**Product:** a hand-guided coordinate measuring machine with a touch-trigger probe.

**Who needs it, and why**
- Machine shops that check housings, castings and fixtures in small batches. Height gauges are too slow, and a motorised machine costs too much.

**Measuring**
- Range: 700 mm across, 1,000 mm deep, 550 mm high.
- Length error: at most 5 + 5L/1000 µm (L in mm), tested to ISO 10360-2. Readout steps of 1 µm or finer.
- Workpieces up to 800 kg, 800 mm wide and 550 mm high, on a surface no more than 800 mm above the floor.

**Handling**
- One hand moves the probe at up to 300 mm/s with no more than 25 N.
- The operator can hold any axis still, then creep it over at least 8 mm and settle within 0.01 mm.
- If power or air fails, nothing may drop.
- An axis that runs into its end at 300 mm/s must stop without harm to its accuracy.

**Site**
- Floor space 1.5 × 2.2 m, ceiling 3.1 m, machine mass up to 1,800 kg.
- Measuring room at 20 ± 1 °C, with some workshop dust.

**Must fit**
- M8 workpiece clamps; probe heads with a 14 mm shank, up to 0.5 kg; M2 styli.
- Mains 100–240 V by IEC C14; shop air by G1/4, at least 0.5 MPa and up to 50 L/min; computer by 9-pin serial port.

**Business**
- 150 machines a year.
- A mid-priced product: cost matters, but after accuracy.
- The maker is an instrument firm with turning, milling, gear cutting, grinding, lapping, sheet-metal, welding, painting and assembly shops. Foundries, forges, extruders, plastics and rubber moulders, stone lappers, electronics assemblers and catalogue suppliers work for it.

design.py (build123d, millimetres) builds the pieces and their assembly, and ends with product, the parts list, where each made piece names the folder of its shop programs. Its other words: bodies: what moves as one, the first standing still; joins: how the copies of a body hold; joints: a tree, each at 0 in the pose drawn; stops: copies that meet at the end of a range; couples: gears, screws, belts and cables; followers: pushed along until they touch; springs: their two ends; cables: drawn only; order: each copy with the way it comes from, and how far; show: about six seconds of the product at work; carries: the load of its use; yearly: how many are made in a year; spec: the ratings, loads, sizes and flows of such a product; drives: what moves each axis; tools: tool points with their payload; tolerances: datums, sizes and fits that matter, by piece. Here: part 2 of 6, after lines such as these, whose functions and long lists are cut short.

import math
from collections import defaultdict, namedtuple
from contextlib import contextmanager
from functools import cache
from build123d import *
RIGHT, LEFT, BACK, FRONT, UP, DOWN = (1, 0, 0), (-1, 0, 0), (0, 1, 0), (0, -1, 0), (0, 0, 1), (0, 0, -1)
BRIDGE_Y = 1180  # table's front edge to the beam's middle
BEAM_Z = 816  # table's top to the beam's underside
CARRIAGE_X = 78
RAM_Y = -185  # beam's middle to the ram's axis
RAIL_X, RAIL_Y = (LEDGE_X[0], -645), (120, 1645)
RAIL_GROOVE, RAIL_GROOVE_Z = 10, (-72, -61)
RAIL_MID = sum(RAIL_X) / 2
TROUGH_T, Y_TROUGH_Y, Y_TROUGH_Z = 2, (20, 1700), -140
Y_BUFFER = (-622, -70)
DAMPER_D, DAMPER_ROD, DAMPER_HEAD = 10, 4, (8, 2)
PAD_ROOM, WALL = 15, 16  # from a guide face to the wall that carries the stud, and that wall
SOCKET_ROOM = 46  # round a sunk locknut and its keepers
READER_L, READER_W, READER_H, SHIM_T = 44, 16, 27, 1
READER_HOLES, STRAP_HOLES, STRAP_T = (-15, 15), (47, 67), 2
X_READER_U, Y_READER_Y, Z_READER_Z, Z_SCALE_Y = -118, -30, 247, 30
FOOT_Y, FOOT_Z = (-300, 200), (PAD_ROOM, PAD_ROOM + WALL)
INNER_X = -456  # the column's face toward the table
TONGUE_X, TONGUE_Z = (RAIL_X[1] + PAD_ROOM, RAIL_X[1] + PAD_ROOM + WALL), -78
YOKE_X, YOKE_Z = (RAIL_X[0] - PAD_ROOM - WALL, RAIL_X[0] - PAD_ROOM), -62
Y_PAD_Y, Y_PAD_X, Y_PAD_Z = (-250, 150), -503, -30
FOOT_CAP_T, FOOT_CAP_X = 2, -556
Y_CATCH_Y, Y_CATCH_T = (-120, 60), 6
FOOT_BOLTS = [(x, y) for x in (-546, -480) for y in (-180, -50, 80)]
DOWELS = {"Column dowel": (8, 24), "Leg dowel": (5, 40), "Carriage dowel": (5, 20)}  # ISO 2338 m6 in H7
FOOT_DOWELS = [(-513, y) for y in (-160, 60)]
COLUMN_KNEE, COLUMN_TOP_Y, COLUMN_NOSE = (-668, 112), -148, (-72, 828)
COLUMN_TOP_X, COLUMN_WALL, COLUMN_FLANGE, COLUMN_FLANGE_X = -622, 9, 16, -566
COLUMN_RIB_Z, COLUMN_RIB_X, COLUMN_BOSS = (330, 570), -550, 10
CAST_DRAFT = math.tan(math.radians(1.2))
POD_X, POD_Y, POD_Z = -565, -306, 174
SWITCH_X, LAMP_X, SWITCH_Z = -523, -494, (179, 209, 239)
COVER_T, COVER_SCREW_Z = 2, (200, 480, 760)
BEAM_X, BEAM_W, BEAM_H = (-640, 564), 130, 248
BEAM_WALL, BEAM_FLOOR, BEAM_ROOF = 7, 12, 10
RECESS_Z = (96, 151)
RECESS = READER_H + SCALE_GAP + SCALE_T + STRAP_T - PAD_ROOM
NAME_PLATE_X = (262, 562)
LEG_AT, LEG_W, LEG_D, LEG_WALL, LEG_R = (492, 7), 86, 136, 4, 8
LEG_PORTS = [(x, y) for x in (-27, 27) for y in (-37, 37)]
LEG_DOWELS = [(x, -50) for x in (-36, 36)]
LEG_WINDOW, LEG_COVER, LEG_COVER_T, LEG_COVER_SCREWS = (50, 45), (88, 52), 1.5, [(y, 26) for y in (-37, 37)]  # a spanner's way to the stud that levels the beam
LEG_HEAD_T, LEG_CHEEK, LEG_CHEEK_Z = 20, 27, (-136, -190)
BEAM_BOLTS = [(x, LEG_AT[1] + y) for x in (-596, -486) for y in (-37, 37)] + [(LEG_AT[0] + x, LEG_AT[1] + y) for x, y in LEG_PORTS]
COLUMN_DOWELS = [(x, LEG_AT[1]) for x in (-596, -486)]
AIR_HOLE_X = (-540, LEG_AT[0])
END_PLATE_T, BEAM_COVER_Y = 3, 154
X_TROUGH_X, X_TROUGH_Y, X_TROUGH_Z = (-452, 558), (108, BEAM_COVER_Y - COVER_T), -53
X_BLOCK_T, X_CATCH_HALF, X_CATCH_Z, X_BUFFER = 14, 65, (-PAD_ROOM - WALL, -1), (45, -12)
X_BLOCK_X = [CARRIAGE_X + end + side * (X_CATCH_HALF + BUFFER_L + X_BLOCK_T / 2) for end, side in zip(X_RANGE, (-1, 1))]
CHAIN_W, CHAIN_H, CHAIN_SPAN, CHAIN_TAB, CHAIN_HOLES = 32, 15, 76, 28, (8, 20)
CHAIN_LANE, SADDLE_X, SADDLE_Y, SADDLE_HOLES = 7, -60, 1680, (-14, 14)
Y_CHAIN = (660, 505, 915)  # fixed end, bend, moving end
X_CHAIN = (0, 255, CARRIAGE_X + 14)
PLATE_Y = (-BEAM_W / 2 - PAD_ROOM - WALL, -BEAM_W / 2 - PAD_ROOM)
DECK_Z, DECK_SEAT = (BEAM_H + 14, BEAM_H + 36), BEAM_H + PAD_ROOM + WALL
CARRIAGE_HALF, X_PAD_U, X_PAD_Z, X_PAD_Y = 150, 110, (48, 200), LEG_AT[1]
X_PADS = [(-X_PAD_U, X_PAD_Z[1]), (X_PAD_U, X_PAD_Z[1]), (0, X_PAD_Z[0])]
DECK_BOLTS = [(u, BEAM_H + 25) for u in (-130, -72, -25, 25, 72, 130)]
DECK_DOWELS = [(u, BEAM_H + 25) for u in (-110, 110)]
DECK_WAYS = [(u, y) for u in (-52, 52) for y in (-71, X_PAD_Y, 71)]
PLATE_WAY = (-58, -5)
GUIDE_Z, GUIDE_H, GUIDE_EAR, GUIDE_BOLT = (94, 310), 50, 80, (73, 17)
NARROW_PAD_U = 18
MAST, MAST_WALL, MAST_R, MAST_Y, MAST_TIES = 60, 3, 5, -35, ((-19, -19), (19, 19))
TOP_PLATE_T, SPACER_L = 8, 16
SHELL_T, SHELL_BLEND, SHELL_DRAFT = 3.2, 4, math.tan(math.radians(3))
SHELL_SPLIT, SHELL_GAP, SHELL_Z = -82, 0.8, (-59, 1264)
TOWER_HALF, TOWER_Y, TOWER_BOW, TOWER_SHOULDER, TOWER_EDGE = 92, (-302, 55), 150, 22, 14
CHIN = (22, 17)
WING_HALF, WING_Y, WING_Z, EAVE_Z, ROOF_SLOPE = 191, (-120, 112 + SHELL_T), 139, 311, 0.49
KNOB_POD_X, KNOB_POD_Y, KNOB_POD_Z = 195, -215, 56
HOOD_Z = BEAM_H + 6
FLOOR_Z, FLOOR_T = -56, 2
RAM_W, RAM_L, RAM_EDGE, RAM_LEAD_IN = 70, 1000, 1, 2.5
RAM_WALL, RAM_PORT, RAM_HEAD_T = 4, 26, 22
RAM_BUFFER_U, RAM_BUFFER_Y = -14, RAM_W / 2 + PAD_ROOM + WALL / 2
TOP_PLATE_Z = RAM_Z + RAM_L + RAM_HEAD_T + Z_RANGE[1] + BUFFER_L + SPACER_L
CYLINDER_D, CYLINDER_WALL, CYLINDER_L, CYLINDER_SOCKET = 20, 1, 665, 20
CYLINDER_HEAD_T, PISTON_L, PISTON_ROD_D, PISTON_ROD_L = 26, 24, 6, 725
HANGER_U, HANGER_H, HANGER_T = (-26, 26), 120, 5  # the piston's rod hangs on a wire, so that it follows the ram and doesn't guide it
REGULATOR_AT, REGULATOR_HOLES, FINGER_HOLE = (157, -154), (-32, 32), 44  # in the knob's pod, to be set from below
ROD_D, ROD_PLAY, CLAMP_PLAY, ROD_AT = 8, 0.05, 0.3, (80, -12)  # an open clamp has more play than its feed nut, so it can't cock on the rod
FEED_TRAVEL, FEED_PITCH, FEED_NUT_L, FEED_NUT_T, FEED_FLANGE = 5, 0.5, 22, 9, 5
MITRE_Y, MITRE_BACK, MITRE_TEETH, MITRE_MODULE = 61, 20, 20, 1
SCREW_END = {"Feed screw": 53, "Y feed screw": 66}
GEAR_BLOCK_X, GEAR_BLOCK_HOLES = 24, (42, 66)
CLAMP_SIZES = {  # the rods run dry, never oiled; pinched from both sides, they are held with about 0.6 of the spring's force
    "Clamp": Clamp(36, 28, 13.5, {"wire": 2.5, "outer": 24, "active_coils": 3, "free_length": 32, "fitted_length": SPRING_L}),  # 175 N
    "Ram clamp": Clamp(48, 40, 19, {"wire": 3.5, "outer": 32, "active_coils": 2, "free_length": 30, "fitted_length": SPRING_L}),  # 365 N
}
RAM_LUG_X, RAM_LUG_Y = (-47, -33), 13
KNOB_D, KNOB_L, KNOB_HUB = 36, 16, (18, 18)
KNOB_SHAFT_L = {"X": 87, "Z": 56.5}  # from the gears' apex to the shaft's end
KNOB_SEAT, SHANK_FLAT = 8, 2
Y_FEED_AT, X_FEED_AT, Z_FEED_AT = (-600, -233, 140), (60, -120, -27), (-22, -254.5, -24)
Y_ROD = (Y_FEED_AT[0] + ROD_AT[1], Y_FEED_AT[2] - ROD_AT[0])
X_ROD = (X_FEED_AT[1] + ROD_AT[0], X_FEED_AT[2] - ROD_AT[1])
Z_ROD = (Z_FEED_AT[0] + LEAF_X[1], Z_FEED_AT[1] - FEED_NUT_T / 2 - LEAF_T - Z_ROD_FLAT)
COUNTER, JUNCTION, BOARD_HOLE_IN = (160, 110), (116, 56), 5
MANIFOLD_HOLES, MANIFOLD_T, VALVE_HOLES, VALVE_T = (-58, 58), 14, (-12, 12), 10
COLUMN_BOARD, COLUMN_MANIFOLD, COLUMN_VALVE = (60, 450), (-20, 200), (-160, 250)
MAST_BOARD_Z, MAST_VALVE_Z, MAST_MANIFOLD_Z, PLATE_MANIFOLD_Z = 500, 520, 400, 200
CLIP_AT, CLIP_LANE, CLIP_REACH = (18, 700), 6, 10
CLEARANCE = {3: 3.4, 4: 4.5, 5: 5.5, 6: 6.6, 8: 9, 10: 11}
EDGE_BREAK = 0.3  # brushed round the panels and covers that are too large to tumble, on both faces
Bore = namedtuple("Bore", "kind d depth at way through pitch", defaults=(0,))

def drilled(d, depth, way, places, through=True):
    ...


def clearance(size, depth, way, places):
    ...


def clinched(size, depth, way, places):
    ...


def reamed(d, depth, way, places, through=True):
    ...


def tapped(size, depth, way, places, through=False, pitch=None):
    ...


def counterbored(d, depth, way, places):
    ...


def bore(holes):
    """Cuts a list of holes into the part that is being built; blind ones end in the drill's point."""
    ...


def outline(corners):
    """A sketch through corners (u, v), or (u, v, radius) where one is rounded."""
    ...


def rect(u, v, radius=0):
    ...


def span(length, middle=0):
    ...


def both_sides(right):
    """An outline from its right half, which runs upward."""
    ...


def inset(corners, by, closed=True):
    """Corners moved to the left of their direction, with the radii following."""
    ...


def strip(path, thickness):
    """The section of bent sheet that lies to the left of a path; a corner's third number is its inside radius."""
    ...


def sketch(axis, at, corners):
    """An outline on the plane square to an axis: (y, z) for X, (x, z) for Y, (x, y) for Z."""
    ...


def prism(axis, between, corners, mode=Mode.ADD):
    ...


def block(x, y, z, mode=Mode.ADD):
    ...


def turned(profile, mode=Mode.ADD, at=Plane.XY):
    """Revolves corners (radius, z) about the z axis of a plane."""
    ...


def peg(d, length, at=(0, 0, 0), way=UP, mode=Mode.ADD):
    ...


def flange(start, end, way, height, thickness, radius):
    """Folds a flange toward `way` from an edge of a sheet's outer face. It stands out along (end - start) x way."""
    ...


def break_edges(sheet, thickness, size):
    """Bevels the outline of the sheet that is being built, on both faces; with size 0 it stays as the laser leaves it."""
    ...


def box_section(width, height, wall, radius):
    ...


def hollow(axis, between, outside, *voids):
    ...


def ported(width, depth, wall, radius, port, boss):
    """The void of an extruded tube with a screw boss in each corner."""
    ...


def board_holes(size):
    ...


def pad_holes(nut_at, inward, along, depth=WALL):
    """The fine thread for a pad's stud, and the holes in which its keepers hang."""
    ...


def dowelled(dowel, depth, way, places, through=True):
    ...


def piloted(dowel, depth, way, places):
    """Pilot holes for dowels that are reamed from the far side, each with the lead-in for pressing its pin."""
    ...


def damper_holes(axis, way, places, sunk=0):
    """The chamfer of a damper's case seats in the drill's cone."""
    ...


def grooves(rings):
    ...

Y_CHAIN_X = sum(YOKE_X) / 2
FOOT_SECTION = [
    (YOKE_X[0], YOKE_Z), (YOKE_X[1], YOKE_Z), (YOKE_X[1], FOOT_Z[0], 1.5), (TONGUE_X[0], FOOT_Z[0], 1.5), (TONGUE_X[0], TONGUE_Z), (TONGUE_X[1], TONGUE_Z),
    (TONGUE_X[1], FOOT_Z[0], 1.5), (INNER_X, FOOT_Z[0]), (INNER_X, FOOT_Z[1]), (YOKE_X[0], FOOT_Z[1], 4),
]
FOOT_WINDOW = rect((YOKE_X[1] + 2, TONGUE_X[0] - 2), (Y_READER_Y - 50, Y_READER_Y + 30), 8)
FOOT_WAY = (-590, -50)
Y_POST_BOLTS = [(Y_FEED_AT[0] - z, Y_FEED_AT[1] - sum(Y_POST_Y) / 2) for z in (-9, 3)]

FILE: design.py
FOOT_CAP_SCREWS = [(sum(TONGUE_X) / 2, -50), (-560, sum(FOOT_Z) / 2), (-470, sum(FOOT_Z) / 2)]
Y_CATCH_HOLES = (-10, 10)
Y_PAD_WAYS = (BACK, FRONT)  # the inlets face the middle of the foot
# Foot, column and beam are a numbered set. Each joint is bolted up, then drilled and reamed for its dowels in one pass:
# from under the foot, and with an angle head from inside the column.
FOOT_PAIRED = dowelled("Column dowel", WALL, UP, [(x, y, FOOT_Z[0]) for x, y in FOOT_DOWELS])
COLUMN_PAIRED = dowelled("Column dowel", COLUMN_FLANGE, UP, [(x, y, FOOT_Z[1]) for x, y in FOOT_DOWELS] + [(x, y, BEAM_Z - COLUMN_FLANGE) for x, y in COLUMN_DOWELS])
BEAM_PAIRED = dowelled("Column dowel", BEAM_FLOOR, UP, [(x, y, 0) for x, y in COLUMN_DOWELS])
FOOT_HOLES = (
    sum((pad_holes((Y_PAD_X, y, FOOT_Z[1]), DOWN, way) + pad_holes((TONGUE_X[1], y, Y_PAD_Z), LEFT, way) + pad_holes((YOKE_X[0], y, Y_PAD_Z), RIGHT, way)
         for y, way in zip(Y_PAD_Y, Y_PAD_WAYS)), [])
    + clearance(8, WALL, DOWN, [(x, y, FOOT_Z[1]) for x, y in FOOT_BOLTS])
    + piloted("Column dowel", WALL, DOWN, [(x, y, FOOT_Z[1]) for x, y in FOOT_DOWELS])
    + clearance(5, WALL, DOWN, [(x, y, FOOT_Z[1]) for x, y in Y_POST_BOLTS])
    + drilled(20, WALL, DOWN, [(*FOOT_WAY, FOOT_Z[1])])
    + tapped(3, 8, DOWN, [(RAIL_MID, Y_READER_Y + s, FOOT_Z[1]) for s in STRAP_HOLES])
    + tapped(4, 12, UP, [(Y_CHAIN_X, y + s, YOKE_Z) for y in Y_CATCH_Y for s in Y_CATCH_HOLES])
    + tapped(3, 8, UP, [(Y_CHAIN_X, Y_CHAIN[2] - BRIDGE_Y + s, YOKE_Z) for s in CHAIN_HOLES])
    + sum((tapped(4, 10, way, [(x, y, z) for x, z in FOOT_CAP_SCREWS]) + damper_holes("Y", way, [(Y_BUFFER[0], y, Y_BUFFER[1])]) for y, way in zip(FOOT_Y, (BACK, FRONT))), [])
)


def make_foot():
    """The saddle over the rail: its tongue runs in the channel, and its yoke reaches under the casing."""
    with BuildPart() as part:
        prism("Y", FOOT_Y, FOOT_SECTION)
        prism("Z", FOOT_Z, FOOT_WINDOW, Mode.SUBTRACT)
        bore(FOOT_HOLES)
        bore(FOOT_PAIRED)
    return part.part


def make_foot_cap():
    skirt = FOOT_Z[0] - 5
    with BuildPart() as part:
        prism("Y", (0, FOOT_CAP_T), [(TONGUE_X[0], TONGUE_Z, 3), (FOOT_CAP_X, TONGUE_Z, 3), (FOOT_CAP_X, skirt, 3), (INNER_X, skirt, 3), (INNER_X, FOOT_Z[1]), (TONGUE_X[0], FOOT_Z[1])])
        bore(clearance(4, FOOT_CAP_T, BACK, [(x, 0, z) for x, z in FOOT_CAP_SCREWS]) + drilled(DAMPER_HEAD[0] + 0.6, FOOT_CAP_T, BACK, [(Y_BUFFER[0], 0, Y_BUFFER[1])]))
    return part.part


def make_y_catch():
    with BuildPart() as part:
        prism("Z", (-Y_CATCH_T, 0), rect((-10, RAIL_X[0] + RAIL_GROOVE - 2 - Y_CHAIN_X), span(40), 3))
        bore(clearance(4, Y_CATCH_T, DOWN, [(0, y, 0) for y in Y_CATCH_HOLES]))
    return part.part


COLUMN_SLOPE = (COLUMN_TOP_Y - FOOT_Y[0]) / (COLUMN_NOSE[1] - COLUMN_KNEE[1])
COLUMN_LEAN = (COLUMN_TOP_X - COLUMN_KNEE[0]) / (BEAM_Z - COLUMN_KNEE[1])
COLUMN_INWARD = Vector(-CAST_DRAFT, 1, -COLUMN_SLOPE).normalized()
RIM = Plane((COLUMN_KNEE[0], 0, COLUMN_KNEE[1]), x_dir=FRONT, z_dir=(-1, 0, COLUMN_LEAN))
COLUMN_BACK = INNER_X - COLUMN_WALL
COLUMN_SEAT = COLUMN_BACK - COLUMN_BOSS


def column_taper(x):
    return (x - COLUMN_KNEE[0]) * CAST_DRAFT


def column_front(x, z):
    """The point of the column's sloping front at x and z."""
    return x, FOOT_Y[0] + column_taper(x) + (z - COLUMN_KNEE[1]) * COLUMN_SLOPE, z


def column_rim(z):
    return COLUMN_KNEE[0] + (z - COLUMN_KNEE[1]) * COLUMN_LEAN


def column_side(x, bottom, top):
    """The column's outer side view at x, between two heights."""
    front, rear = FOOT_Y[0] + column_taper(x), FOOT_Y[1] - column_taper(x)
    return [(front, bottom), (rear, bottom), (rear, top), column_front(x, top)[1:], (front, COLUMN_KNEE[1])]


COVER_SCREWS = [(column_rim(z), y, z) for z in COVER_SCREW_Z for y in (column_front(column_rim(z), z)[1] + 13, FOOT_Y[1] - 13)]
COLUMN_BOARD_SCREWS = [(COLUMN_BOARD[0] + y, COLUMN_BOARD[1] + z) for y, z in board_holes(JUNCTION)]
COLUMN_MANIFOLD_SCREWS = [(COLUMN_MANIFOLD[0] + y, COLUMN_MANIFOLD[1]) for y in MANIFOLD_HOLES]
COLUMN_VALVE_SCREWS = [(COLUMN_VALVE[0] + y, COLUMN_VALVE[1]) for y in VALVE_HOLES]
COLUMN_MOUNTS = COLUMN_BOARD_SCREWS + COLUMN_MANIFOLD_SCREWS + COLUMN_VALVE_SCREWS
X_CHAIN_Y = sum(X_TROUGH_Y) / 2
COLUMN_WAY_Z = BEAM_Z + X_TROUGH_Z + 12
Y_KNOB_SCREW = Y_FEED_AT[1] - SCREW_END["Y feed screw"] + KNOB_SEAT / 2
COLUMN_WELLS = drilled(SOCKET_ROOM, COLUMN_FLANGE, UP, [(Y_PAD_X, y, FOOT_Z[1]) for y in Y_PAD_Y])  # cored
COLUMN_HOLES = (
    tapped(8, COLUMN_FLANGE, UP, [(x, y, FOOT_Z[1]) for x, y in FOOT_BOLTS], True)
    + piloted("Column dowel", COLUMN_FLANGE, DOWN, [(x, y, BEAM_Z) for x, y in COLUMN_DOWELS])
    + tapped(10, COLUMN_FLANGE, DOWN, [(x, y, BEAM_Z) for x, y in BEAM_BOLTS[:4]], True)
    + drilled(8, COLUMN_FLANGE, DOWN, [(AIR_HOLE_X[0], LEG_AT[1], BEAM_Z)])
    + drilled(22, COLUMN_WALL, LEFT, [(INNER_X, X_CHAIN_Y, COLUMN_WAY_Z)])
    + drilled(12, 12, BACK, [(Y_ROD[0], FOOT_Y[0], Y_ROD[1])]) + drilled(12, 12, FRONT, [(Y_ROD[0], FOOT_Y[1], Y_ROD[1])])
    + drilled(KNOB_HUB[0] + 2, 26, BACK, [(Y_FEED_AT[0], POD_Y, Y_FEED_AT[2])])
    + drilled(4, POD_Z - Y_FEED_AT[2], DOWN, [(Y_FEED_AT[0], Y_KNOB_SCREW, POD_Z)])  # for the key of the knob's set screw
    + tapped(12, COLUMN_WALL + 1, tuple(COLUMN_INWARD), [column_front(SWITCH_X, z) for z in SWITCH_Z], True, 1)
    + tapped(8, COLUMN_WALL + 1, tuple(COLUMN_INWARD), [column_front(LAMP_X, z) for z in SWITCH_Z], True, 0.75)
    + tapped(4, 10, tuple(-RIM.z_dir), COVER_SCREWS)
    + tapped(3, 8, RIGHT, [(COLUMN_SEAT, y, z) for y, z in COLUMN_MOUNTS])
)


def column_body(stock=0):
    """The column as a solid, out to its parting at the knee; with stock on its seats, drafted at the top, it is the pattern."""
    ends = (COLUMN_KNEE[0], INNER_X)
    with BuildPart() as part:
        sides = []
        for x in ends:
            more = stock and stock + column_taper(INNER_X) - column_taper(x)
            side, step, nose = column_side(x, FOOT_Z[1] - stock, BEAM_Z + more), COLUMN_NOSE[0] + more, COLUMN_NOSE[1] + more
            sides.append(sketch("X", x, [*side[:3], (step, BEAM_Z + more), (step, nose), column_front(x, nose)[1:], (*side[4], 40)]))
        loft(sides, ruled=True)
        back = part.faces().sort_by(Axis.X)[-1].edges()
        fillet([e for e in back if e.center().Y > FOOT_Y[1] - 10], 8)
        fillet([e for e in back if e.center().Y < COLUMN_NOSE[0] - 5 and FOOT_Z[1] + 1 < e.center().Z < BEAM_Z], 2.5)
        pod = [rect((POD_Y + column_taper(x), POD_Y + 40), (COLUMN_KNEE[1] + column_taper(x), POD_Z - column_taper(x)), 5) for x in (ends[0], POD_X)]
        loft([sketch("X", ends[0], pod[0]), sketch("X", POD_X, pod[1])], ruled=True)
    return part.part


def column_room():
    """What the core leaves hollow: the inside, less ribs and bosses, and all that lies beyond the rim."""
    knee_x, knee_z = COLUMN_KNEE
    with BuildPart() as part:
        sides = []
        for x in (knee_x, COLUMN_BACK):
            side = column_side(x, FOOT_Z[1] + COLUMN_FLANGE - COLUMN_WALL, BEAM_Z - COLUMN_FLANGE + COLUMN_WALL)
            sides.append(sketch("X", x, [(y, z, 8) for y, z, _ in inset(side, COLUMN_WALL)]))
        loft(sides, ruled=True)
        fillet(part.faces().sort_by(Axis.X)[-1].edges(), 5)
        block((knee_x, COLUMN_FLANGE_X), (FOOT_Y[0] + COLUMN_WALL + 2, FOOT_Y[1] - COLUMN_WALL - 2), (0, FOOT_Z[1] + 2 * COLUMN_FLANGE))
        for z in COLUMN_RIB_Z:
            half = [(COLUMN_RIB_X, COLUMN_WALL / 2 - 0.5, 3), (COLUMN_BACK, COLUMN_WALL / 2 - 0.5, 4), (COLUMN_BACK, 12), (INNER_X, 12)]
            prism("Y", FOOT_Y, [(x, z + side * dz, *r) for side in (-1, 1) for x, dz, *r in half[::-side]], Mode.SUBTRACT)
        for y, z in COLUMN_MOUNTS:
            peg(9, COLUMN_BOSS, (COLUMN_SEAT, y, z), RIGHT, Mode.SUBTRACT)
        for x, y, z in COVER_SCREWS:
            peg(16, 26, (x - 6, y, z), RIGHT, Mode.SUBTRACT)
        beyond = [(knee_x - 10, 0), (TONGUE_X[0], 0), (TONGUE_X[0], knee_z), COLUMN_KNEE, (column_rim(BEAM_Z + 40), BEAM_Z + 40), (knee_x - 10, BEAM_Z + 40)]
        prism("Y", (POD_Y - 10, FOOT_Y[1] + 10), beyond)
    return part.part


def make_column():
    with BuildPart() as part:
        add(column_body())
        add(column_room(), mode=Mode.SUBTRACT)
        bore(COLUMN_WELLS + COLUMN_HOLES)
        bore(COLUMN_PAIRED)
    return part.part


def make_column_cover(edge=EDGE_BREAK):
    """It lies on the column's rim; x runs to the front and y up the rim."""
    corners = [(column_rim(z), y, z) for z, front in ((COLUMN_KNEE[1] + 2, True), (BEAM_Z - 2, True), (BEAM_Z - 2, False), (COLUMN_KNEE[1] + 2, False))
               for y in [column_front(column_rim(z), z)[1] + 1 if front else FOOT_Y[1] - 2]]
    with BuildPart() as part:
        prism("Z", (0, COVER_T), [(p.X, p.Y, 4) for p in (RIM.to_local_coords(Vector(c)) for c in corners)])
        break_edges(part, COVER_T, edge)
        bore(clearance(4, COVER_T, UP, [tuple(RIM.to_local_coords(Vector(p))) for p in COVER_SCREWS]))
    return part.part


# ================================================================ Bridge: leg and beam

LEG_L = BEAM_Z - LEG_HEAD_T - FOOT_Z[1]
LEG_OUTLINE = rect(span(LEG_W), span(LEG_D), LEG_R)
LEG_PORT_BOSS, LEG_DOWEL_BOSS = 9, 5
LEG_INSIDE = (LEG_W / 2 - LEG_WALL, LEG_D / 2 - LEG_WALL)


def leg_port_boss(x, y, root):
    return [(root, y - LEG_PORT_BOSS, 2), (x - LEG_PORT_BOSS, y - LEG_PORT_BOSS, 8), (x - LEG_PORT_BOSS, y + LEG_PORT_BOSS, 8), (LEG_INSIDE[0], y + LEG_PORT_BOSS, 2)]


LEG_RIB = (LEG_DOWELS[1][0] - LEG_DOWEL_BOSS, LEG_DOWELS[1][1] - LEG_DOWEL_BOSS)  # it takes the dowel, beside the front port
LEG_VOIDS = [
    both_sides([(LEG_INSIDE[0], -LEG_INSIDE[1], 4), (LEG_INSIDE[0], LEG_RIB[1], 2), (*LEG_RIB, 4),
                *leg_port_boss(*LEG_PORTS[2], LEG_RIB[0]), *leg_port_boss(*LEG_PORTS[3], LEG_INSIDE[0]), (*LEG_INSIDE, 4)]),
    *(rect(span(8.5, x), span(8.5, y), 4.25) for x, y in LEG_PORTS),
]
LEG_DOWEL_IN = (DOWELS["Leg dowel"][1] - LEG_HEAD_T) / 2
LEG_HOLES = (
    tapped(10, 25, UP, [(x, y, 0) for x, y in LEG_PORTS], True) + tapped(10, 25, DOWN, [(x, y, LEG_L) for x, y in LEG_PORTS], True)
    + dowelled("Leg dowel", LEG_DOWEL_IN, DOWN, [(x, y, LEG_L) for x, y in LEG_DOWELS], False) + tapped(3, 6, LEFT, [(LEG_W / 2, y, z) for y, z in LEG_COVER_SCREWS])
)
LEG_WINDOW_OUTLINE = rect(span(LEG_WINDOW[0]), (-12, LEG_WINDOW[1]), 6)


def make_leg():
    with BuildPart() as part:
        hollow("Z", (0, LEG_L), LEG_OUTLINE, *LEG_VOIDS)
        prism("X", (LEG_W / 2 - LEG_WALL, LEG_W / 2), LEG_WINDOW_OUTLINE, Mode.SUBTRACT)
        bore(LEG_HOLES)
    return part.part


def make_leg_cover():
    with BuildPart() as part:
        prism("X", (0, LEG_COVER_T), rect(span(LEG_COVER[0]), span(LEG_COVER[1], LEG_WINDOW[1] / 2), 4))
        bore(clearance(3, LEG_COVER_T, RIGHT, [(0, y, z) for y, z in LEG_COVER_SCREWS]))
    return part.part


LEG_TUBE_Y = 57
LEG_SOLE_SINK = 8
LEG_SOLE_HOLES = (
    pad_holes((0, 0, WALL), DOWN, BACK) + drilled(6, WALL, DOWN, [(0, LEG_TUBE_Y, WALL)])
    + clearance(10, WALL, UP, [(x, y, 0) for x, y in LEG_PORTS]) + counterbored(17, LEG_SOLE_SINK + 1, UP, [(x, y, 0) for x, y in LEG_PORTS])
)


def make_leg_sole():
    with BuildPart() as part:
        prism("Z", (0, WALL), LEG_OUTLINE)
        bore(LEG_SOLE_HOLES)
    return part.part


LEG_HEAD_SECTION = [
    (-LEG_W / 2, 0), (-LEG_W / 2, -LEG_HEAD_T), (LEG_W / 2, -LEG_HEAD_T), (LEG_W / 2, LEG_CHEEK_Z[1]), (LEG_W / 2 + 4, LEG_CHEEK_Z[1], 2),
    (LEG_W / 2 + LEG_CHEEK, LEG_CHEEK_Z[0], 30), (LEG_W / 2 + LEG_CHEEK, 0),
]
LEG_HEAD_HOLES = (
    clearance(10, LEG_HEAD_T, DOWN, [(x, y, 0) for x, y in LEG_PORTS]) + drilled(8, LEG_HEAD_T, DOWN, [(0, 0, 0)])
    + dowelled("Leg dowel", LEG_HEAD_T, DOWN, [(x, y, 0) for x, y in LEG_DOWELS])
)


def make_leg_head():
    with BuildPart() as part:
        prism("Y", span(LEG_D), LEG_HEAD_SECTION)
        bore(LEG_HEAD_HOLES)
    return part.part


BEAM_HALF = BEAM_W / 2
RECESS_Y = RECESS - BEAM_HALF
BEAM_WEB = span(6, sum(RECESS_Z) / 2)


def beam_outline(stock=0):
    front, rear = -BEAM_HALF - stock, BEAM_HALF + stock
    return [(front, -stock), (rear, -stock), (rear, BEAM_H + stock), (front, BEAM_H + stock), (front, RECESS_Z[1]), (RECESS_Y, RECESS_Z[1], 0.5), (RECESS_Y, RECESS_Z[0], 0.5), (front, RECESS_Z[0])]


def beam_void(end, shoulder, web):
    front, rear, behind = BEAM_WALL - BEAM_HALF, BEAM_HALF - BEAM_WALL, RECESS_Y + BEAM_WALL
    return [(front, end, 4), (rear, end, 4), (rear, web, 4), (behind, web, 4), (behind, shoulder, 6), (front, shoulder, 4)]


BEAM_VOIDS = [beam_void(BEAM_FLOOR, RECESS_Z[0] - BEAM_WALL, BEAM_WEB[0]), beam_void(BEAM_H - BEAM_ROOF, RECESS_Z[1] + BEAM_WALL, BEAM_WEB[1])]
END_PLATE_SCREWS = [(y, z) for y in (-54, 57) for z in (BEAM_FLOOR / 2, BEAM_H - BEAM_ROOF / 2)]
X_BLOCK_BOLTS, BEAM_PLUG = (-15, 20), 18
BEAM_HOLES = (
    drilled(BEAM_PLUG, BEAM_H - BEAM_WEB[0] + 4, DOWN, [(x, y, BEAM_H) for x, y in BEAM_BOLTS])
    + clearance(10, BEAM_FLOOR, UP, [(x, y, 0) for x, y in BEAM_BOLTS])
    + dowelled("Leg dowel", BEAM_FLOOR, UP, [(LEG_AT[0] + x, LEG_AT[1] + y, 0) for x, y in LEG_DOWELS])
    + drilled(8, BEAM_FLOOR, UP, [(x, LEG_AT[1], 0) for x in AIR_HOLE_X])
    + tapped(6, BEAM_FLOOR, UP, [(x, y, 0) for x in X_BLOCK_X for y in X_BLOCK_BOLTS], True)
    + sum((tapped(4, 12, way, [(x, y, z) for y, z in END_PLATE_SCREWS]) for x, way in zip(BEAM_X, (RIGHT, LEFT))), [])
)


def make_beam():
    """A two-cell extrusion. Top, underside, rear and both front lands are guide faces, ground within 0.002 under a pad; the scale lies in the recess."""
    with BuildPart() as part:
        hollow("X", BEAM_X, beam_outline(), *BEAM_VOIDS)
        bore(BEAM_HOLES + BEAM_PAIRED)
    return part.part


BEAM_COVER_SCREWS = [(BEAM_COVER_Y - 16, z) for z in (40, BEAM_H - 40)]


def make_end_plate():
    with BuildPart() as part:
        prism("X", (0, END_PLATE_T), rect((-BEAM_HALF - 6, BEAM_COVER_Y), (0, BEAM_H), 3))
        bore(clearance(4, END_PLATE_T, RIGHT, [(0, y, z) for y, z in END_PLATE_SCREWS + BEAM_COVER_SCREWS]))
    return part.part


X_TROUGH_SCREWS = [(x, X_TROUGH_Z + 25) for x in (-420, -100, 220, 530)]


def make_beam_cover(edge=EDGE_BREAK):
    t, fold, y = COVER_T, 2 * COVER_T, BEAM_COVER_Y
    x0, x1, top, skirt = BEAM_X[0] + fold, BEAM_X[1] - fold, BEAM_H - fold, X_TROUGH_Z + 14
    with BuildPart() as part:
        prism("Y", (y - t, y), [(x0, 1), (X_TROUGH_X[0], 1, 3), (X_TROUGH_X[0], skirt, 3), (x1, skirt, 3), (x1, top), (x0, top)])
        flange((x1 - 2, y, top), (x0 + 2, y, top), FRONT, 42, t, t)
        flange((x0, y, top - 10), (x0, y, 10), FRONT, 28, t, t)
        flange((x1, y, 10), (x1, y, top - 10), FRONT, 28, t, t)
        break_edges(part, t, edge)
        for x, way in zip(BEAM_X, (RIGHT, LEFT)):
            bore(clinched(4, t, way, [(x, *p) for p in BEAM_COVER_SCREWS]))
        bore(clearance(4, t, FRONT, [(x, y, z) for x, z in X_TROUGH_SCREWS]))
    return part.part


X_TROUGH_HOLES = (
    clinched(4, TROUGH_T, FRONT, [(x, X_TROUGH_Y[1], z) for x, z in X_TROUGH_SCREWS])
    + clearance(3, TROUGH_T, UP, [(X_CHAIN[0] - s, X_CHAIN_Y, X_TROUGH_Z) for s in CHAIN_HOLES] + [(SADDLE_X, X_CHAIN_Y + s, X_TROUGH_Z) for s in SADDLE_HOLES])
)


def make_x_trough(edge=EDGE_BREAK):
    (y0, y1), z = X_TROUGH_Y, X_TROUGH_Z
    with BuildPart() as part:
        prism("X", X_TROUGH_X, strip([(y0, 2), (y0, z, TROUGH_T), (y1, z, TROUGH_T), (y1, z + 34)], TROUGH_T))
        break_edges(part, TROUGH_T, edge)
        bore(X_TROUGH_HOLES)
    return part.part


def make_name_plate():
    face, back, (z0, z1) = -BEAM_HALF + 0.5, RECESS_Y - 1, RECESS_Z
    with BuildPart() as part:
        prism("X", NAME_PLATE_X, strip([(back, z1), (face, z1, 1), (face, z0, 1), (back, z0)], 1))
    return part.part


X_BLOCK_Y, X_BLOCK_H = (-52, 58), 27
X_BLOCK_HOLES = (
    reamed(ROD_D + ROD_PLAY, X_BLOCK_T, LEFT, [(X_BLOCK_T / 2, *X_ROD)])
    + tapped(4, X_BLOCK_T, LEFT, [(X_BLOCK_T / 2, *X_BUFFER)], True)
    + tapped(5, X_BLOCK_H + X_ROD[1] - 3, UP, [(0, X_ROD[0], -X_BLOCK_H)], True)
    + clearance(6, X_BLOCK_H, UP, [(0, y, -X_BLOCK_H) for y in X_BLOCK_BOLTS])
    + counterbored(11, 7, UP, [(0, y, -X_BLOCK_H) for y in X_BLOCK_BOLTS])
)
X_BLOCK_OUTLINE = [(X_BLOCK_Y[0], -X_BLOCK_H, 4), (X_BLOCK_Y[1], -X_BLOCK_H, 4), (X_BLOCK_Y[1], 0), (X_BLOCK_Y[0], 0)]


def make_x_end_block():
    with BuildPart() as part:
        prism("X", span(X_BLOCK_T), X_BLOCK_OUTLINE)
        bore(X_BLOCK_HOLES)
    return part.part


def make_reader_strap():
    with BuildPart() as part:
        prism("Z", (0, STRAP_T), rect((-READER_L / 2, STRAP_HOLES[1] + 7), span(READER_W), 2))
        bore(clearance(3, STRAP_T, UP, [(x, 0, 0) for x in READER_HOLES]))
        for x in STRAP_HOLES:
            prism("Z", (0, STRAP_T), rect(span(CLEARANCE[3], x), span(5.4), CLEARANCE[3] / 2), Mode.SUBTRACT)
    return part.part


def make_reader_shim():
    """Its thickness is chosen at assembly to set the read head's gap."""
    with BuildPart() as part:
        prism("Z", (-SHIM_T, 0), rect(span(READER_L), span(READER_W), 2))
        bore(clearance(3, SHIM_T, DOWN, [(x, 0, 0) for x in READER_HOLES]))
    return part.part


# ================================================================ Carriage

PLATE_FOOT, PLATE_TOP, DECK_END = -45, GUIDE_Z[1] + GUIDE_H / 2, BEAM_HALF + PAD_ROOM
PLATE_OUTLINE = [
    (-GUIDE_EAR, PLATE_FOOT, 6), (30, PLATE_FOOT, 6), (30, -10, 8), (84, -10, 8), (84, PLATE_FOOT, 6), (CARRIAGE_HALF, PLATE_FOOT, 8), (CARRIAGE_HALF, DECK_Z[1]),
    (GUIDE_EAR, DECK_Z[1]), (GUIDE_EAR, PLATE_TOP + 2, 4), (-GUIDE_EAR, PLATE_TOP + 2, 4), (-GUIDE_EAR, DECK_Z[1]),
    (-CARRIAGE_HALF, DECK_Z[1]), (-CARRIAGE_HALF, 165, 8), (-GUIDE_EAR, 165, 8),
]
PLATE_WINDOW = rect((92, 132), (10, 155), 14)
GUIDE_BOLTS = [(i * GUIDE_BOLT[0], j * GUIDE_BOLT[1]) for i in (-1, 1) for j in (-1, 1)]
GUIDE_DOWELS = (-GUIDE_BOLT[0], GUIDE_BOLT[0])
FLOOR_SCREWS = [(u, -34) for u in (-66, 16)]
X_FEED_SCREWS = [(X_FEED_AT[0] + y, X_FEED_AT[2]) for y in GEAR_BLOCK_HOLES]
X_READER_Z = sum(RECESS_Z) / 2
X_PAD_WAYS = (RIGHT, LEFT, RIGHT)
MAST_SEAT = rect(span(MAST + 0.4), span(MAST + 0.4, MAST_Y), MAST_R + 0.2)
DECK_T = DECK_Z[1] - DECK_Z[0]

CARRIAGE_HOLES = (
    sum((pad_holes((u, PLATE_Y[0], z), BACK, way) for (u, z), way in zip(X_PADS, X_PAD_WAYS)), [])
    + tapped(5, WALL, BACK, [(u, PLATE_Y[0], level + z) for level in GUIDE_Z for u, z in GUIDE_BOLTS], True)
    + piloted("Carriage dowel", WALL, BACK, [(u, PLATE_Y[0], level) for level in GUIDE_Z for u in GUIDE_DOWELS])
    + tapped(4, WALL, BACK, [(u, PLATE_Y[0], z) for u, z in FLOOR_SCREWS], True) + drilled(8, WALL, BACK, [(PLATE_WAY[0], PLATE_Y[0], PLATE_WAY[1])])
    + clearance(4, WALL, BACK, [(u, PLATE_Y[0], z) for u, z in X_FEED_SCREWS])
    + tapped(3, 8, BACK, [(u, PLATE_Y[0], PLATE_MANIFOLD_Z) for u in MANIFOLD_HOLES])
    + tapped(3, 8, FRONT, [(X_READER_U + s, PLATE_Y[1], X_READER_Z) for s in STRAP_HOLES])
    + sum((pad_holes((u, X_PAD_Y, DECK_Z[1]), DOWN, way, DECK_T) for (u, _), way in zip(X_PADS[:2], X_PAD_WAYS)), [])
    + counterbored(SOCKET_ROOM, DECK_Z[1] - DECK_SEAT, DOWN, [(u, X_PAD_Y, DECK_Z[1]) for u, _ in X_PADS[:2]])
    + drilled(12, DECK_T, DOWN, [(u, y, DECK_Z[1]) for u, y in DECK_WAYS])
    + tapped(6, DECK_SEAT - DECK_Z[0], DOWN, [(u, MAST_Y + y, DECK_SEAT) for u, y in MAST_TIES], True)
    + tapped(6, 16, FRONT, [(u, DECK_END, z) for u, z in DECK_BOLTS])
)
# Carriage, ram guides and back plate are a numbered set. Each joint is bolted up, then drilled and reamed for its dowels in one pass from behind, the guides first.
CARRIAGE_PAIRED = (
    dowelled("Carriage dowel", WALL, FRONT, [(u, PLATE_Y[1], level) for level in GUIDE_Z for u in GUIDE_DOWELS])
    + dowelled("Carriage dowel", DOWELS["Carriage dowel"][1] / 2, FRONT, [(u, DECK_END, z) for u, z in DECK_DOWELS], False)
)


def carriage_casting(stock=0):
    """An angle: the plate in front of the beam and the deck above it, drafted both ways from the plate's rear face."""
    front, end = PLATE_Y[0] - stock, DECK_END + stock
    plate, deck = (PLATE_Y[1] - front) * CAST_DRAFT, (end - PLATE_Y[1]) * CAST_DRAFT
    with BuildPart() as part:
        prism("Z", DECK_Z, both_sides([(CARRIAGE_HALF, PLATE_Y[1]), (CARRIAGE_HALF - deck, end)]))
        prism("X", span(2 * CARRIAGE_HALF), [(PLATE_Y[1], DECK_Z[0]), (end, DECK_Z[0] + deck), (end, DECK_Z[1] - deck), (PLATE_Y[1], DECK_Z[1])], Mode.INTERSECT)
        loft([sketch("Y", PLATE_Y[1], PLATE_OUTLINE), sketch("Y", front, inset(PLATE_OUTLINE, plate))], ruled=True)
        loft([sketch("Y", PLATE_Y[1], PLATE_WINDOW), sketch("Y", front, inset(PLATE_WINDOW, -plate))], ruled=True, mode=Mode.SUBTRACT)
        for z, side, half in ((DECK_Z[0], -1, CARRIAGE_HALF - 1), (DECK_Z[1], 1, GUIDE_EAR - 1)):  # fillets at the deck's root
            y, slope = PLATE_Y[1], side * 8 * CAST_DRAFT
            prism("X", span(2 * half), [(y - 1, z - side), (y + 8, z - side), (y + 8, z - slope), (y, z, 4), (y, z + 8 * side), (y - 1, z + 8 * side)])
    return part.part


def make_carriage():
    with BuildPart() as part:
        add(carriage_casting())
        block(span(2 * CARRIAGE_HALF), PLATE_Y, (PLATE_TOP, PLATE_TOP + 5), Mode.SUBTRACT)
        prism("Z", (DECK_SEAT, DECK_Z[1]), MAST_SEAT, Mode.SUBTRACT)
        bore(CARRIAGE_HOLES)
        bore(CARRIAGE_PAIRED)
    return part.part


BACK_Y = (DECK_END, DECK_END + WALL)
BACK_OUTLINE = both_sides([(X_CATCH_HALF, X_CATCH_Z[0], 4), (X_CATCH_HALF, 110, 20), (CARRIAGE_HALF, 165, 12), (CARRIAGE_HALF, DECK_Z[1] - 2, 4)])
BACK_WINDOW = both_sides([(36, 85, 12), (70, 245, 12)])
X_CATCH_SCREWS = [(u, -11) for u in (-40, 40)]
HOOD_SCREWS = [(u, BEAM_H + 25) for u in (-90, 90)]
CHAIN_TOP = X_TROUGH_Z + TROUGH_T + CHAIN_SPAN
CHAIN_ANGLE_SCREWS = [(u, CHAIN_TOP + 22) for u in (-36, 36)]
BACK_HOLES = (
    sum((pad_holes((u, BACK_Y[1], z), FRONT, way) for (u, z), way in zip(X_PADS, X_PAD_WAYS)), [])
    + clearance(6, WALL, FRONT, [(u, BACK_Y[1], z) for u, z in DECK_BOLTS + X_CATCH_SCREWS])
    + tapped(4, 9, FRONT, [(u, BACK_Y[1], z) for u, z in HOOD_SCREWS + CHAIN_ANGLE_SCREWS])
)
BACK_PAIRED = dowelled("Carriage dowel", WALL, FRONT, [(u, BACK_Y[1], z) for u, z in DECK_DOWELS])


def make_back_plate():
    with BuildPart() as part:
        hollow("Y", BACK_Y, BACK_OUTLINE, BACK_WINDOW)
        bore(BACK_HOLES + BACK_PAIRED)
    return part.part


X_CATCH_NOSE, X_CATCH_ROOT = X_PAD_Y - 18, X_PAD_Y + 27
X_CATCH_OUTLINE = both_sides([(30, X_CATCH_NOSE, 8), (X_CATCH_HALF, X_CATCH_ROOT - 6, 6), (X_CATCH_HALF, DECK_END)])
X_CATCH_HOLES = (
    tapped(6, 14, FRONT, [(u, DECK_END, z) for u, z in X_CATCH_SCREWS]) + pad_holes((0, X_PAD_Y, X_CATCH_Z[0]), UP, LEFT)
    + sum((damper_holes("X", way, [(-way[0] * X_CATCH_HALF, *X_BUFFER)], DAMPER_HEAD[1]) for way in (LEFT, RIGHT)), [])
)


def make_x_catch():
    """It reaches under the beam with the sprung pad that holds the carriage down, and carries the two dampers."""
    with BuildPart() as part:
        prism("Z", X_CATCH_Z, X_CATCH_OUTLINE)
        block(span(2 * X_CATCH_HALF), (X_CATCH_NOSE, X_CATCH_ROOT), (-PAD_ROOM, 0), Mode.SUBTRACT)
        bore(X_CATCH_HOLES)
    return part.part


def make_chain_angle():
    t, y = TROUGH_T, BACK_Y[1]
    with BuildPart() as part:
        prism("X", span(88), strip([(y, CHAIN_TOP + 30), (y, CHAIN_TOP, t), (X_CHAIN_Y + 12, CHAIN_TOP)], t))
        prism("Y", (y, y + t), rect(span(48), (CHAIN_TOP + 9, CHAIN_TOP + 40), 4), Mode.SUBTRACT)
        bore(clearance(4, t, BACK, [(u, y, z) for u, z in CHAIN_ANGLE_SCREWS]))
        bore(clearance(3, t, UP, [(X_CHAIN[2] - CARRIAGE_X - s, X_CHAIN_Y, CHAIN_TOP) for s in CHAIN_HOLES]))
    return part.part


GUIDE_IN = RAM_W / 2 + PAD_ROOM
GUIDE_OUT, GUIDE_SEAT, GUIDE_EAR_T = GUIDE_IN + WALL, PLATE_Y[0] - RAM_Y, 10
GUIDE_OUTLINE = both_sides([
    (GUIDE_OUT, -GUIDE_OUT, 8), (GUIDE_OUT, GUIDE_SEAT - GUIDE_EAR_T), (GUIDE_EAR, GUIDE_SEAT - GUIDE_EAR_T), (GUIDE_EAR, GUIDE_SEAT), (GUIDE_IN + 2, GUIDE_SEAT), (GUIDE_IN + 2, GUIDE_OUT, 9),
])
GUIDE_WINDOW = rect(span(2 * GUIDE_IN), span(2 * GUIDE_IN), 9)
GUIDE_TOOLING = drilled(6.6, GUIDE_H, DOWN, [(i * (GUIDE_OUT - 8), j * (GUIDE_OUT - 8), GUIDE_H / 2) for i in (-1, 1) for j in (-1, 1)])  # to bolt it down for milling
GUIDE_PAIRED = dowelled("Carriage dowel", GUIDE_EAR_T, FRONT, [(u, GUIDE_SEAT, 0) for u in GUIDE_DOWELS])
SPRUNG_FACES = (BACK, LEFT)
Z_PADS = [  # face and offset in the lower and the upper guide; the narrow pair keeps the ram from twisting
    [(RIGHT, 0), (BACK, 0), (LEFT, 0), (FRONT, -NARROW_PAD_U), (FRONT, NARROW_PAD_U)],
    [(RIGHT, 0), (BACK, 0), (LEFT, 0), (FRONT, 0)],
]
Z_ANGLE_SCREWS = [(u, -RAM_BUFFER_Y) for u in (-34, -10)]


def guide_holes(level):
    """Holes of the lower (0) or upper (1) guide: the pads' inlets face each other."""
    holes = sum((pad_holes(tuple(Vector(face) * GUIDE_OUT + (u, 0, 0)), tuple(-Vector(face)), (UP, DOWN)[level]) for face, u in Z_PADS[level]), [])
    holes += clearance(5, GUIDE_EAR_T, FRONT, [(u, GUIDE_SEAT, z) for u, z in GUIDE_BOLTS])
    if level:
        holes += tapped(4, 12, DOWN, [(RAM_BUFFER_U, RAM_BUFFER_Y, GUIDE_H / 2)])
        return holes + tapped(3, 8, LEFT, [(GUIDE_OUT, Z_SCALE_Y, Z_READER_Z + s - GUIDE_Z[1]) for s in STRAP_HOLES])
    return holes + tapped(4, 10, UP, [(u, y, -GUIDE_H / 2) for u, y in Z_ANGLE_SCREWS])


def ram_guide(level):
    with BuildPart() as part:
        hollow("Z", span(GUIDE_H), GUIDE_OUTLINE, GUIDE_WINDOW)
        bore(GUIDE_TOOLING + guide_holes(level) + GUIDE_PAIRED)
    return part.part


def make_lower_guide():
    return ram_guide(0)


def make_upper_guide():
    return ram_guide(1)


MAST_L = TOP_PLATE_Z - DECK_SEAT
MAST_TUBE = box_section(MAST, MAST, MAST_WALL, MAST_R)
MAST_BOARD_SCREWS = [(u, MAST_BOARD_Z + z) for z, u in board_holes(JUNCTION)]
MAST_HOLES = (
    tapped(3, MAST_WALL, FRONT, [(u, MAST / 2, z - DECK_SEAT) for u, z in MAST_BOARD_SCREWS], True)
    + tapped(3, MAST_WALL, RIGHT, [(-MAST / 2, 0, MAST_MANIFOLD_Z + z - DECK_SEAT) for z in MANIFOLD_HOLES], True)
    + tapped(3, MAST_WALL, BACK, [(CLIP_AT[0], -MAST / 2, CLIP_AT[1] - DECK_SEAT)], True)
    + sum((tapped(3, MAST_WALL, way, [(-way[0] * MAST / 2, 0, MAST_VALVE_Z + z - DECK_SEAT) for z in VALVE_HOLES], True) for way in (LEFT, RIGHT)), [])
)


def make_mast():
    with BuildPart() as part:
        hollow("Z", (0, MAST_L), *MAST_TUBE)
        bore(MAST_HOLES)
    return part.part


def shell_half(y, outer=TOWER_HALF, wall=SHELL_T):
    """Half the width of the covers at y, which narrow both ways from their seam."""
    return outer - wall - abs(y - SHELL_SPLIT) * SHELL_DRAFT


def shell_screw(side, y, z, outer=TOWER_HALF):
    """A point on a cover's inner side face, and the way into it."""
    return (side * shell_half(y, outer), y, z), tuple(Vector(-side, math.copysign(SHELL_DRAFT, SHELL_SPLIT - y), 0).normalized())


TOP_SCREWS = [shell_screw(side, y, TOP_PLATE_Z + TOP_PLATE_T / 2) for y in (-200, -10) for side in (-1, 1)]
FLOOR_TABS = [shell_screw(-1, -160, FLOOR_Z + 16), shell_screw(1, -180, FLOOR_Z + 16, KNOB_POD_X)]
TOP_OUTLINE = both_sides([(48, -280, 10), (shell_half(-250), -250, 10), (shell_half(SHELL_SPLIT), SHELL_SPLIT), (shell_half(20), 20, 10)])
TOP_WINDOWS = [rect((side * 38, side * 72)[::side], (-160, -30), 10) for side in (-1, 1)]
TOP_Z = (TOP_PLATE_Z, TOP_PLATE_Z + TOP_PLATE_T)
TOP_HOLES = (
    drilled(PISTON_ROD_D + 4, TOP_PLATE_T, DOWN, [(0, RAM_Y, TOP_Z[1])]) + clearance(ROD_D, TOP_PLATE_T, DOWN, [(*Z_ROD, TOP_Z[1])])
    + clearance(6, TOP_PLATE_T, DOWN, [(u, MAST_Y + y, TOP_Z[1]) for u, y in MAST_TIES])
    + tapped(4, TOP_PLATE_T, DOWN, [(RAM_BUFFER_U, RAM_Y + RAM_BUFFER_Y, TOP_Z[1])] + [(u, RAM_Y, TOP_Z[1]) for u in HANGER_U], True)
    + sum((tapped(4, 8, way, [at]) for at, way in TOP_SCREWS), [])
)


def make_top_plate():
    with BuildPart() as part:
        hollow("Z", TOP_Z, TOP_OUTLINE, *TOP_WINDOWS)
        bore(TOP_HOLES)
    return part.part


def make_hanger_bar():
    with BuildPart() as part:
        prism("Z", (0, HANGER_T), rect((HANGER_U[0] - 9, HANGER_U[1] + 9), span(20), 4))
        bore(clearance(6, HANGER_T, UP, [(0, 0, 0)]) + clearance(4, HANGER_T, UP, [(u, 0, 0) for u in HANGER_U]))
    return part.part


# ================================================================ Carriage covers

TRIM = 25  # the forming tools reach this far past the trim lines


def drafted(corners, face_y, wall, edge):
    """A hump of a cover, less its wall: its outline at the seam, drawn out to face_y and rounded there."""
    way = math.copysign(1, face_y - SHELL_SPLIT)
    ends = (SHELL_SPLIT - way * TRIM, face_y - way * wall)
    with BuildPart() as part:
        loft([sketch("Y", y, inset(corners, wall + way * (y - SHELL_SPLIT) * SHELL_DRAFT)) for y in ends], ruled=True)
        fillet(part.faces().sort_by(Axis.Y)[-1 if way > 0 else 0].edges(), edge - wall)
    return part.part


def valleys(solid):
    """The edges at which two faces meet in a hollow corner."""
    found = []
    for edge in solid.edges():
        middle = edge.position_at(0.5)
        a, *_, b = [face.normal_at(middle) for face in solid.faces() if edge in face.edges()]
        if a.dot(b) < 0.98 and solid.is_inside(middle + (a - b).normalized() * 0.3):
            found.append(edge)
    return found


def roof(u):
    return EAVE_Z + (WING_HALF - abs(u)) * ROOF_SLOPE


def front_form(wall):
    """The ram's tower with its bowed front and chin, the two wings and the knob's pod."""
    rim, nose, bottom = SHELL_SPLIT + TRIM, TOWER_Y[0] + wall, SHELL_Z[0] - 2 * TRIM
    with BuildPart() as part:
        with BuildSketch(Plane.XY.offset(bottom)) as plan:
            with Locations((0, TOWER_Y[0] + TOWER_BOW)):
                Circle(TOWER_BOW - wall)
                Rectangle(2 * TOWER_BOW, 2 * TOWER_BOW, align=(Align.CENTER, Align.MIN))
            half = shell_half(SHELL_SPLIT, wall=wall)
            add(outline(both_sides([(shell_half(nose - 1, wall=wall), nose - 1), (half + TRIM * SHELL_DRAFT, rim)])), mode=Mode.INTERSECT)
            fillet([v for v in plan.vertices() if v.Y < SHELL_SPLIT], TOWER_SHOULDER - wall)
        extrude(amount=SHELL_Z[1] + TRIM - bottom)
        split(bisect_by=Plane((0, SHELL_SPLIT, SHELL_Z[1] - wall), z_dir=(0, SHELL_DRAFT, -1)))
        fillet([e for e in part.faces().sort_by(Axis.Z)[-1].edges() if e.center().Y < rim - 1], TOWER_EDGE - wall)
        split(bisect_by=Plane((0, TOWER_Y[0], SHELL_Z[0] + CHIN[1]), z_dir=(0, CHIN[1], CHIN[0])).offset(wall))
        add(drafted([(-WING_HALF, WING_Z, 14), (-40, WING_Z, 14), (-40, roof(40), 14), (-WING_HALF, EAVE_Z, 14)], WING_Y[0], wall, 9))
        add(drafted([(40, bottom + 5, 18), (WING_HALF, bottom + 5, 18), (WING_HALF, EAVE_Z, 14), (40, roof(40), 14)], WING_Y[0], wall, 9))
        add(drafted(rect((30, KNOB_POD_X), (bottom + 1, KNOB_POD_Z), 18), KNOB_POD_Y, wall, 9))
        block(span(3 * WING_HALF), (nose - 1, rim - 3), (SHELL_Z[0] - TRIM + 5, SHELL_Z[1] + TRIM), Mode.INTERSECT)
        fillet(valleys(part.solid()), SHELL_BLEND + wall)
    return part.part


def rear_form(wall):
    """The back of the tower, and the gabled hood over the beam."""
    bottom = HOOD_Z - 2 * TRIM
    with BuildPart() as part:
        add(drafted(rect(span(2 * TOWER_HALF), (bottom + 10, SHELL_Z[1]), TOWER_EDGE + 4), TOWER_Y[1], wall, 9))
        add(drafted(both_sides([(WING_HALF, bottom, 22), (WING_HALF, EAVE_Z, 22), (50, roof(50), 22)]), WING_Y[1], wall, 9))
        fillet(valleys(part.solid()), SHELL_BLEND + wall)
    return part.part


def shell_holes(screws):
    return sum((clearance(4, SHELL_T, way, [tuple(Vector(at) - Vector(way) * SHELL_T)]) for at, way in screws), [])


X_KNOB = (X_FEED_AT[0] + MITRE_Y, X_FEED_AT[2])
Z_KNOB = (Z_FEED_AT[1], Z_FEED_AT[2] + MITRE_Y)
FRONT_SHELL_HOLES = (
    shell_holes(TOP_SCREWS[:2] + FLOOR_TABS)
    + drilled(KNOB_HUB[0] + 4, SHELL_T, BACK, [(X_KNOB[0], KNOB_POD_Y, X_KNOB[1])])
    + drilled(KNOB_HUB[0] + 4, 2 * SHELL_T, RIGHT, [(-shell_half(Z_KNOB[0], wall=0) - 1, *Z_KNOB)])
)
REAR_SHELL_HOLES = shell_holes(TOP_SCREWS[2:]) + clearance(4, SHELL_T, FRONT, [(u, WING_Y[1], z) for u, z in HOOD_SCREWS])


def make_front_shell():
    with BuildPart() as part:
        add(front_form(0))
        add(front_form(SHELL_T), mode=Mode.SUBTRACT)
        block(span(3 * WING_HALF), (TOWER_Y[0] - 1, SHELL_SPLIT - SHELL_GAP / 2), (SHELL_Z[0], SHELL_Z[1] + 1), Mode.INTERSECT)
        bore(FRONT_SHELL_HOLES)
    return part.part


def make_rear_shell():
    with BuildPart() as part:
        add(rear_form(0))
        add(rear_form(SHELL_T), mode=Mode.SUBTRACT)
        block(span(3 * WING_HALF), (SHELL_SPLIT + SHELL_GAP / 2, WING_Y[1] + 1), (HOOD_Z, SHELL_Z[1] + 1), Mode.INTERSECT)
        bore(REAR_SHELL_HOLES)
    return part.part


REGULATOR_POSTS = [(REGULATOR_AT[0], REGULATOR_AT[1] + y) for y in REGULATOR_HOLES]
KEY_NOTCH = 8  # under the set screws of the X and Z knobs
KEY_NOTCHES = [
    rect(span(KEY_NOTCH, X_KNOB[0]), (KNOB_POD_Y, X_FEED_AT[1] - KNOB_SHAFT_L["X"] + (KNOB_SEAT + KEY_NOTCH) / 2), 3),
    rect((-TOWER_HALF, Z_FEED_AT[0] - KNOB_SHAFT_L["Z"] + (KNOB_SEAT + KEY_NOTCH) / 2), span(KEY_NOTCH, Z_KNOB[0]), 3),
]
FLOOR_HOLES = (
    sum((clinched(4, FLOOR_T, way, [at]) for at, way in FLOOR_TABS), [])
    + clearance(4, FLOOR_T, FRONT, [(u, PLATE_Y[0], z) for u, z in FLOOR_SCREWS])
    + drilled(FINGER_HOLE, FLOOR_T, UP, [(*REGULATOR_AT, FLOOR_Z)]) + clearance(4, FLOOR_T, UP, [(*p, FLOOR_Z) for p in REGULATOR_POSTS])
)


def make_cover_floor():
    t, fold, z = FLOOR_T, 2 * FLOOR_T, FLOOR_Z
    rear, pod = PLATE_Y[0] - fold, KNOB_POD_Y + SHELL_T + 6
    left = lambda y: (fold - shell_half(y), y)
    right = lambda y: (shell_half(y, KNOB_POD_X) - fold, y)
    with BuildPart() as part:
        prism("Z", (z, z + t), [left(rear), (*left(-255), 10), (-50, -273, 10), (50, -273, 10), (-left(-255)[0], -255, 10), (-left(pod)[0], pod, 3), (*right(pod), 8), right(rear)])
        prism("Z", (z, z + t), rect(span(RAM_W + 12), span(RAM_W + 12, RAM_Y), 3), Mode.SUBTRACT)
        for notch in KEY_NOTCHES:
            prism("Z", (z, z + t), notch, Mode.SUBTRACT)
        flange((*left(-145), z), (*left(-175), z), UP, 24, t, t)
        flange((*right(-195), z), (*right(-165), z), UP, 24, t, t)
        flange((26, rear, z), (-76, rear, z), UP, 30, t, t)
        bore(FLOOR_HOLES)
    return part.part


# ================================================================ Ram and counterbalance

RAM_PORTS = [(i * RAM_PORT, j * RAM_PORT) for i in (-1, 1) for j in (-1, 1)]
RAM_VOIDS = [ported(RAM_W, RAM_W, RAM_WALL, 2, (RAM_PORT, RAM_PORT), 6), *(rect(span(4.2, x), span(4.2, y), 2.1) for x, y in RAM_PORTS)]
RAM_HOLES = tapped(5, 16, UP, [(x, y, 0) for x, y in RAM_PORTS], True) + tapped(5, 16, DOWN, [(x, y, RAM_L) for x, y in RAM_PORTS], True)


def ram_outline(stock=0):
    half, flat = RAM_W / 2 + stock, RAM_W / 2 - RAM_EDGE - stock
    return both_sides([(flat, -half), (half, -flat), (half, flat), (flat, half)])


def make_ram():
    """All four sides are guide faces, ground within 0.002 under a pad. The chamfer at its lower end leads it in between the pads."""
    with BuildPart() as part:
        prism("Z", (0, RAM_L), ram_outline())
        for axis in "XY":
            for side in (-1, 1):
                prism(axis, span(RAM_W), [(side * (RAM_W / 2 - RAM_LEAD_IN), 0), (side * RAM_W / 2, 0), (side * RAM_W / 2, RAM_LEAD_IN)], Mode.SUBTRACT)
        for void in RAM_VOIDS:
            prism("Z", (0, RAM_L), void, Mode.SUBTRACT)
        bore(RAM_HOLES)
    return part.part


CLAMP_LUG_Z = (FEED_NUT_T / 2 - ROD_AT[1] - 8, FEED_NUT_T / 2 - ROD_AT[1])
Z_CLAMP = Plane((Z_ROD[0], Z_ROD[1] - RAM_Y, RAM_L + RAM_HEAD_T / 2 + RAM_LUG_Y), x_dir=RIGHT, z_dir=BACK).location
RAM_ARM_X, RAM_ARM_Y = Z_ROD[0] - CLAMP_SIZES["Ram clamp"].width / 2 - 2, Z_ROD[1] - RAM_Y + CLAMP_LUG_Z[1]
RAM_HEAD_OUTLINE = [
    (-RAM_W / 2, RAM_ARM_Y, 6), (RAM_ARM_X, RAM_ARM_Y), (RAM_ARM_X, -31.5, 6), (RAM_W / 2, -31.5, 2), (RAM_W / 2, RAM_W / 2, 6),
    (RAM_BUFFER_U + 12, RAM_BUFFER_Y + 9, 6), (RAM_BUFFER_U - 12, RAM_BUFFER_Y + 9, 6), (-RAM_W / 2, RAM_W / 2, 6),
]
PROBE_WAY = (0, 23)
RAM_HEAD_HOLES = (
    tapped(16, RAM_HEAD_T, DOWN, [(0, 0, RAM_HEAD_T)], True, 1) + drilled(8, RAM_HEAD_T, DOWN, [(*PROBE_WAY, RAM_HEAD_T)])
    + clearance(5, RAM_HEAD_T, DOWN, [(x, y, RAM_HEAD_T) for x, y in RAM_PORTS])
    + tapped(5, 10, BACK, [(Z_ROD[0] + x, RAM_ARM_Y, RAM_HEAD_T / 2) for x in RAM_LUG_X])
)


def make_ram_head():
    with BuildPart() as part:
        prism("Z", (0, RAM_HEAD_T), RAM_HEAD_OUTLINE)
        bore(RAM_HEAD_HOLES)
    return part.part


CYLINDER_OD = CYLINDER_D + 2 * CYLINDER_WALL
CYLINDER_HEAD_PROFILE = [(0, -CYLINDER_HEAD_T), (12.5, -CYLINDER_HEAD_T), (13, 0.5 - CYLINDER_HEAD_T), (13, 0), (8, 0), (8, 17.2), (7.2, 18), (0, 18)]
CYLINDER_HEAD_RELIEF = (7.2, 0, 2)
CYLINDER_HEAD_HOLES = reamed(PISTON_ROD_D + 0.03, CYLINDER_HEAD_T + 18, UP, [(0, 0, -CYLINDER_HEAD_T)])  # a gap seal round the rod
CYLINDER_SEAT = Bore("seat", CYLINDER_OD + 0.03, CYLINDER_SOCKET, (0, 0, -CYLINDER_HEAD_T), UP, False)


def make_cylinder_head():
    with BuildPart() as part:
        turned(CYLINDER_HEAD_PROFILE)
        grooves([CYLINDER_HEAD_RELIEF])
        bore([*CYLINDER_HEAD_HOLES, CYLINDER_SEAT])
    return part.part
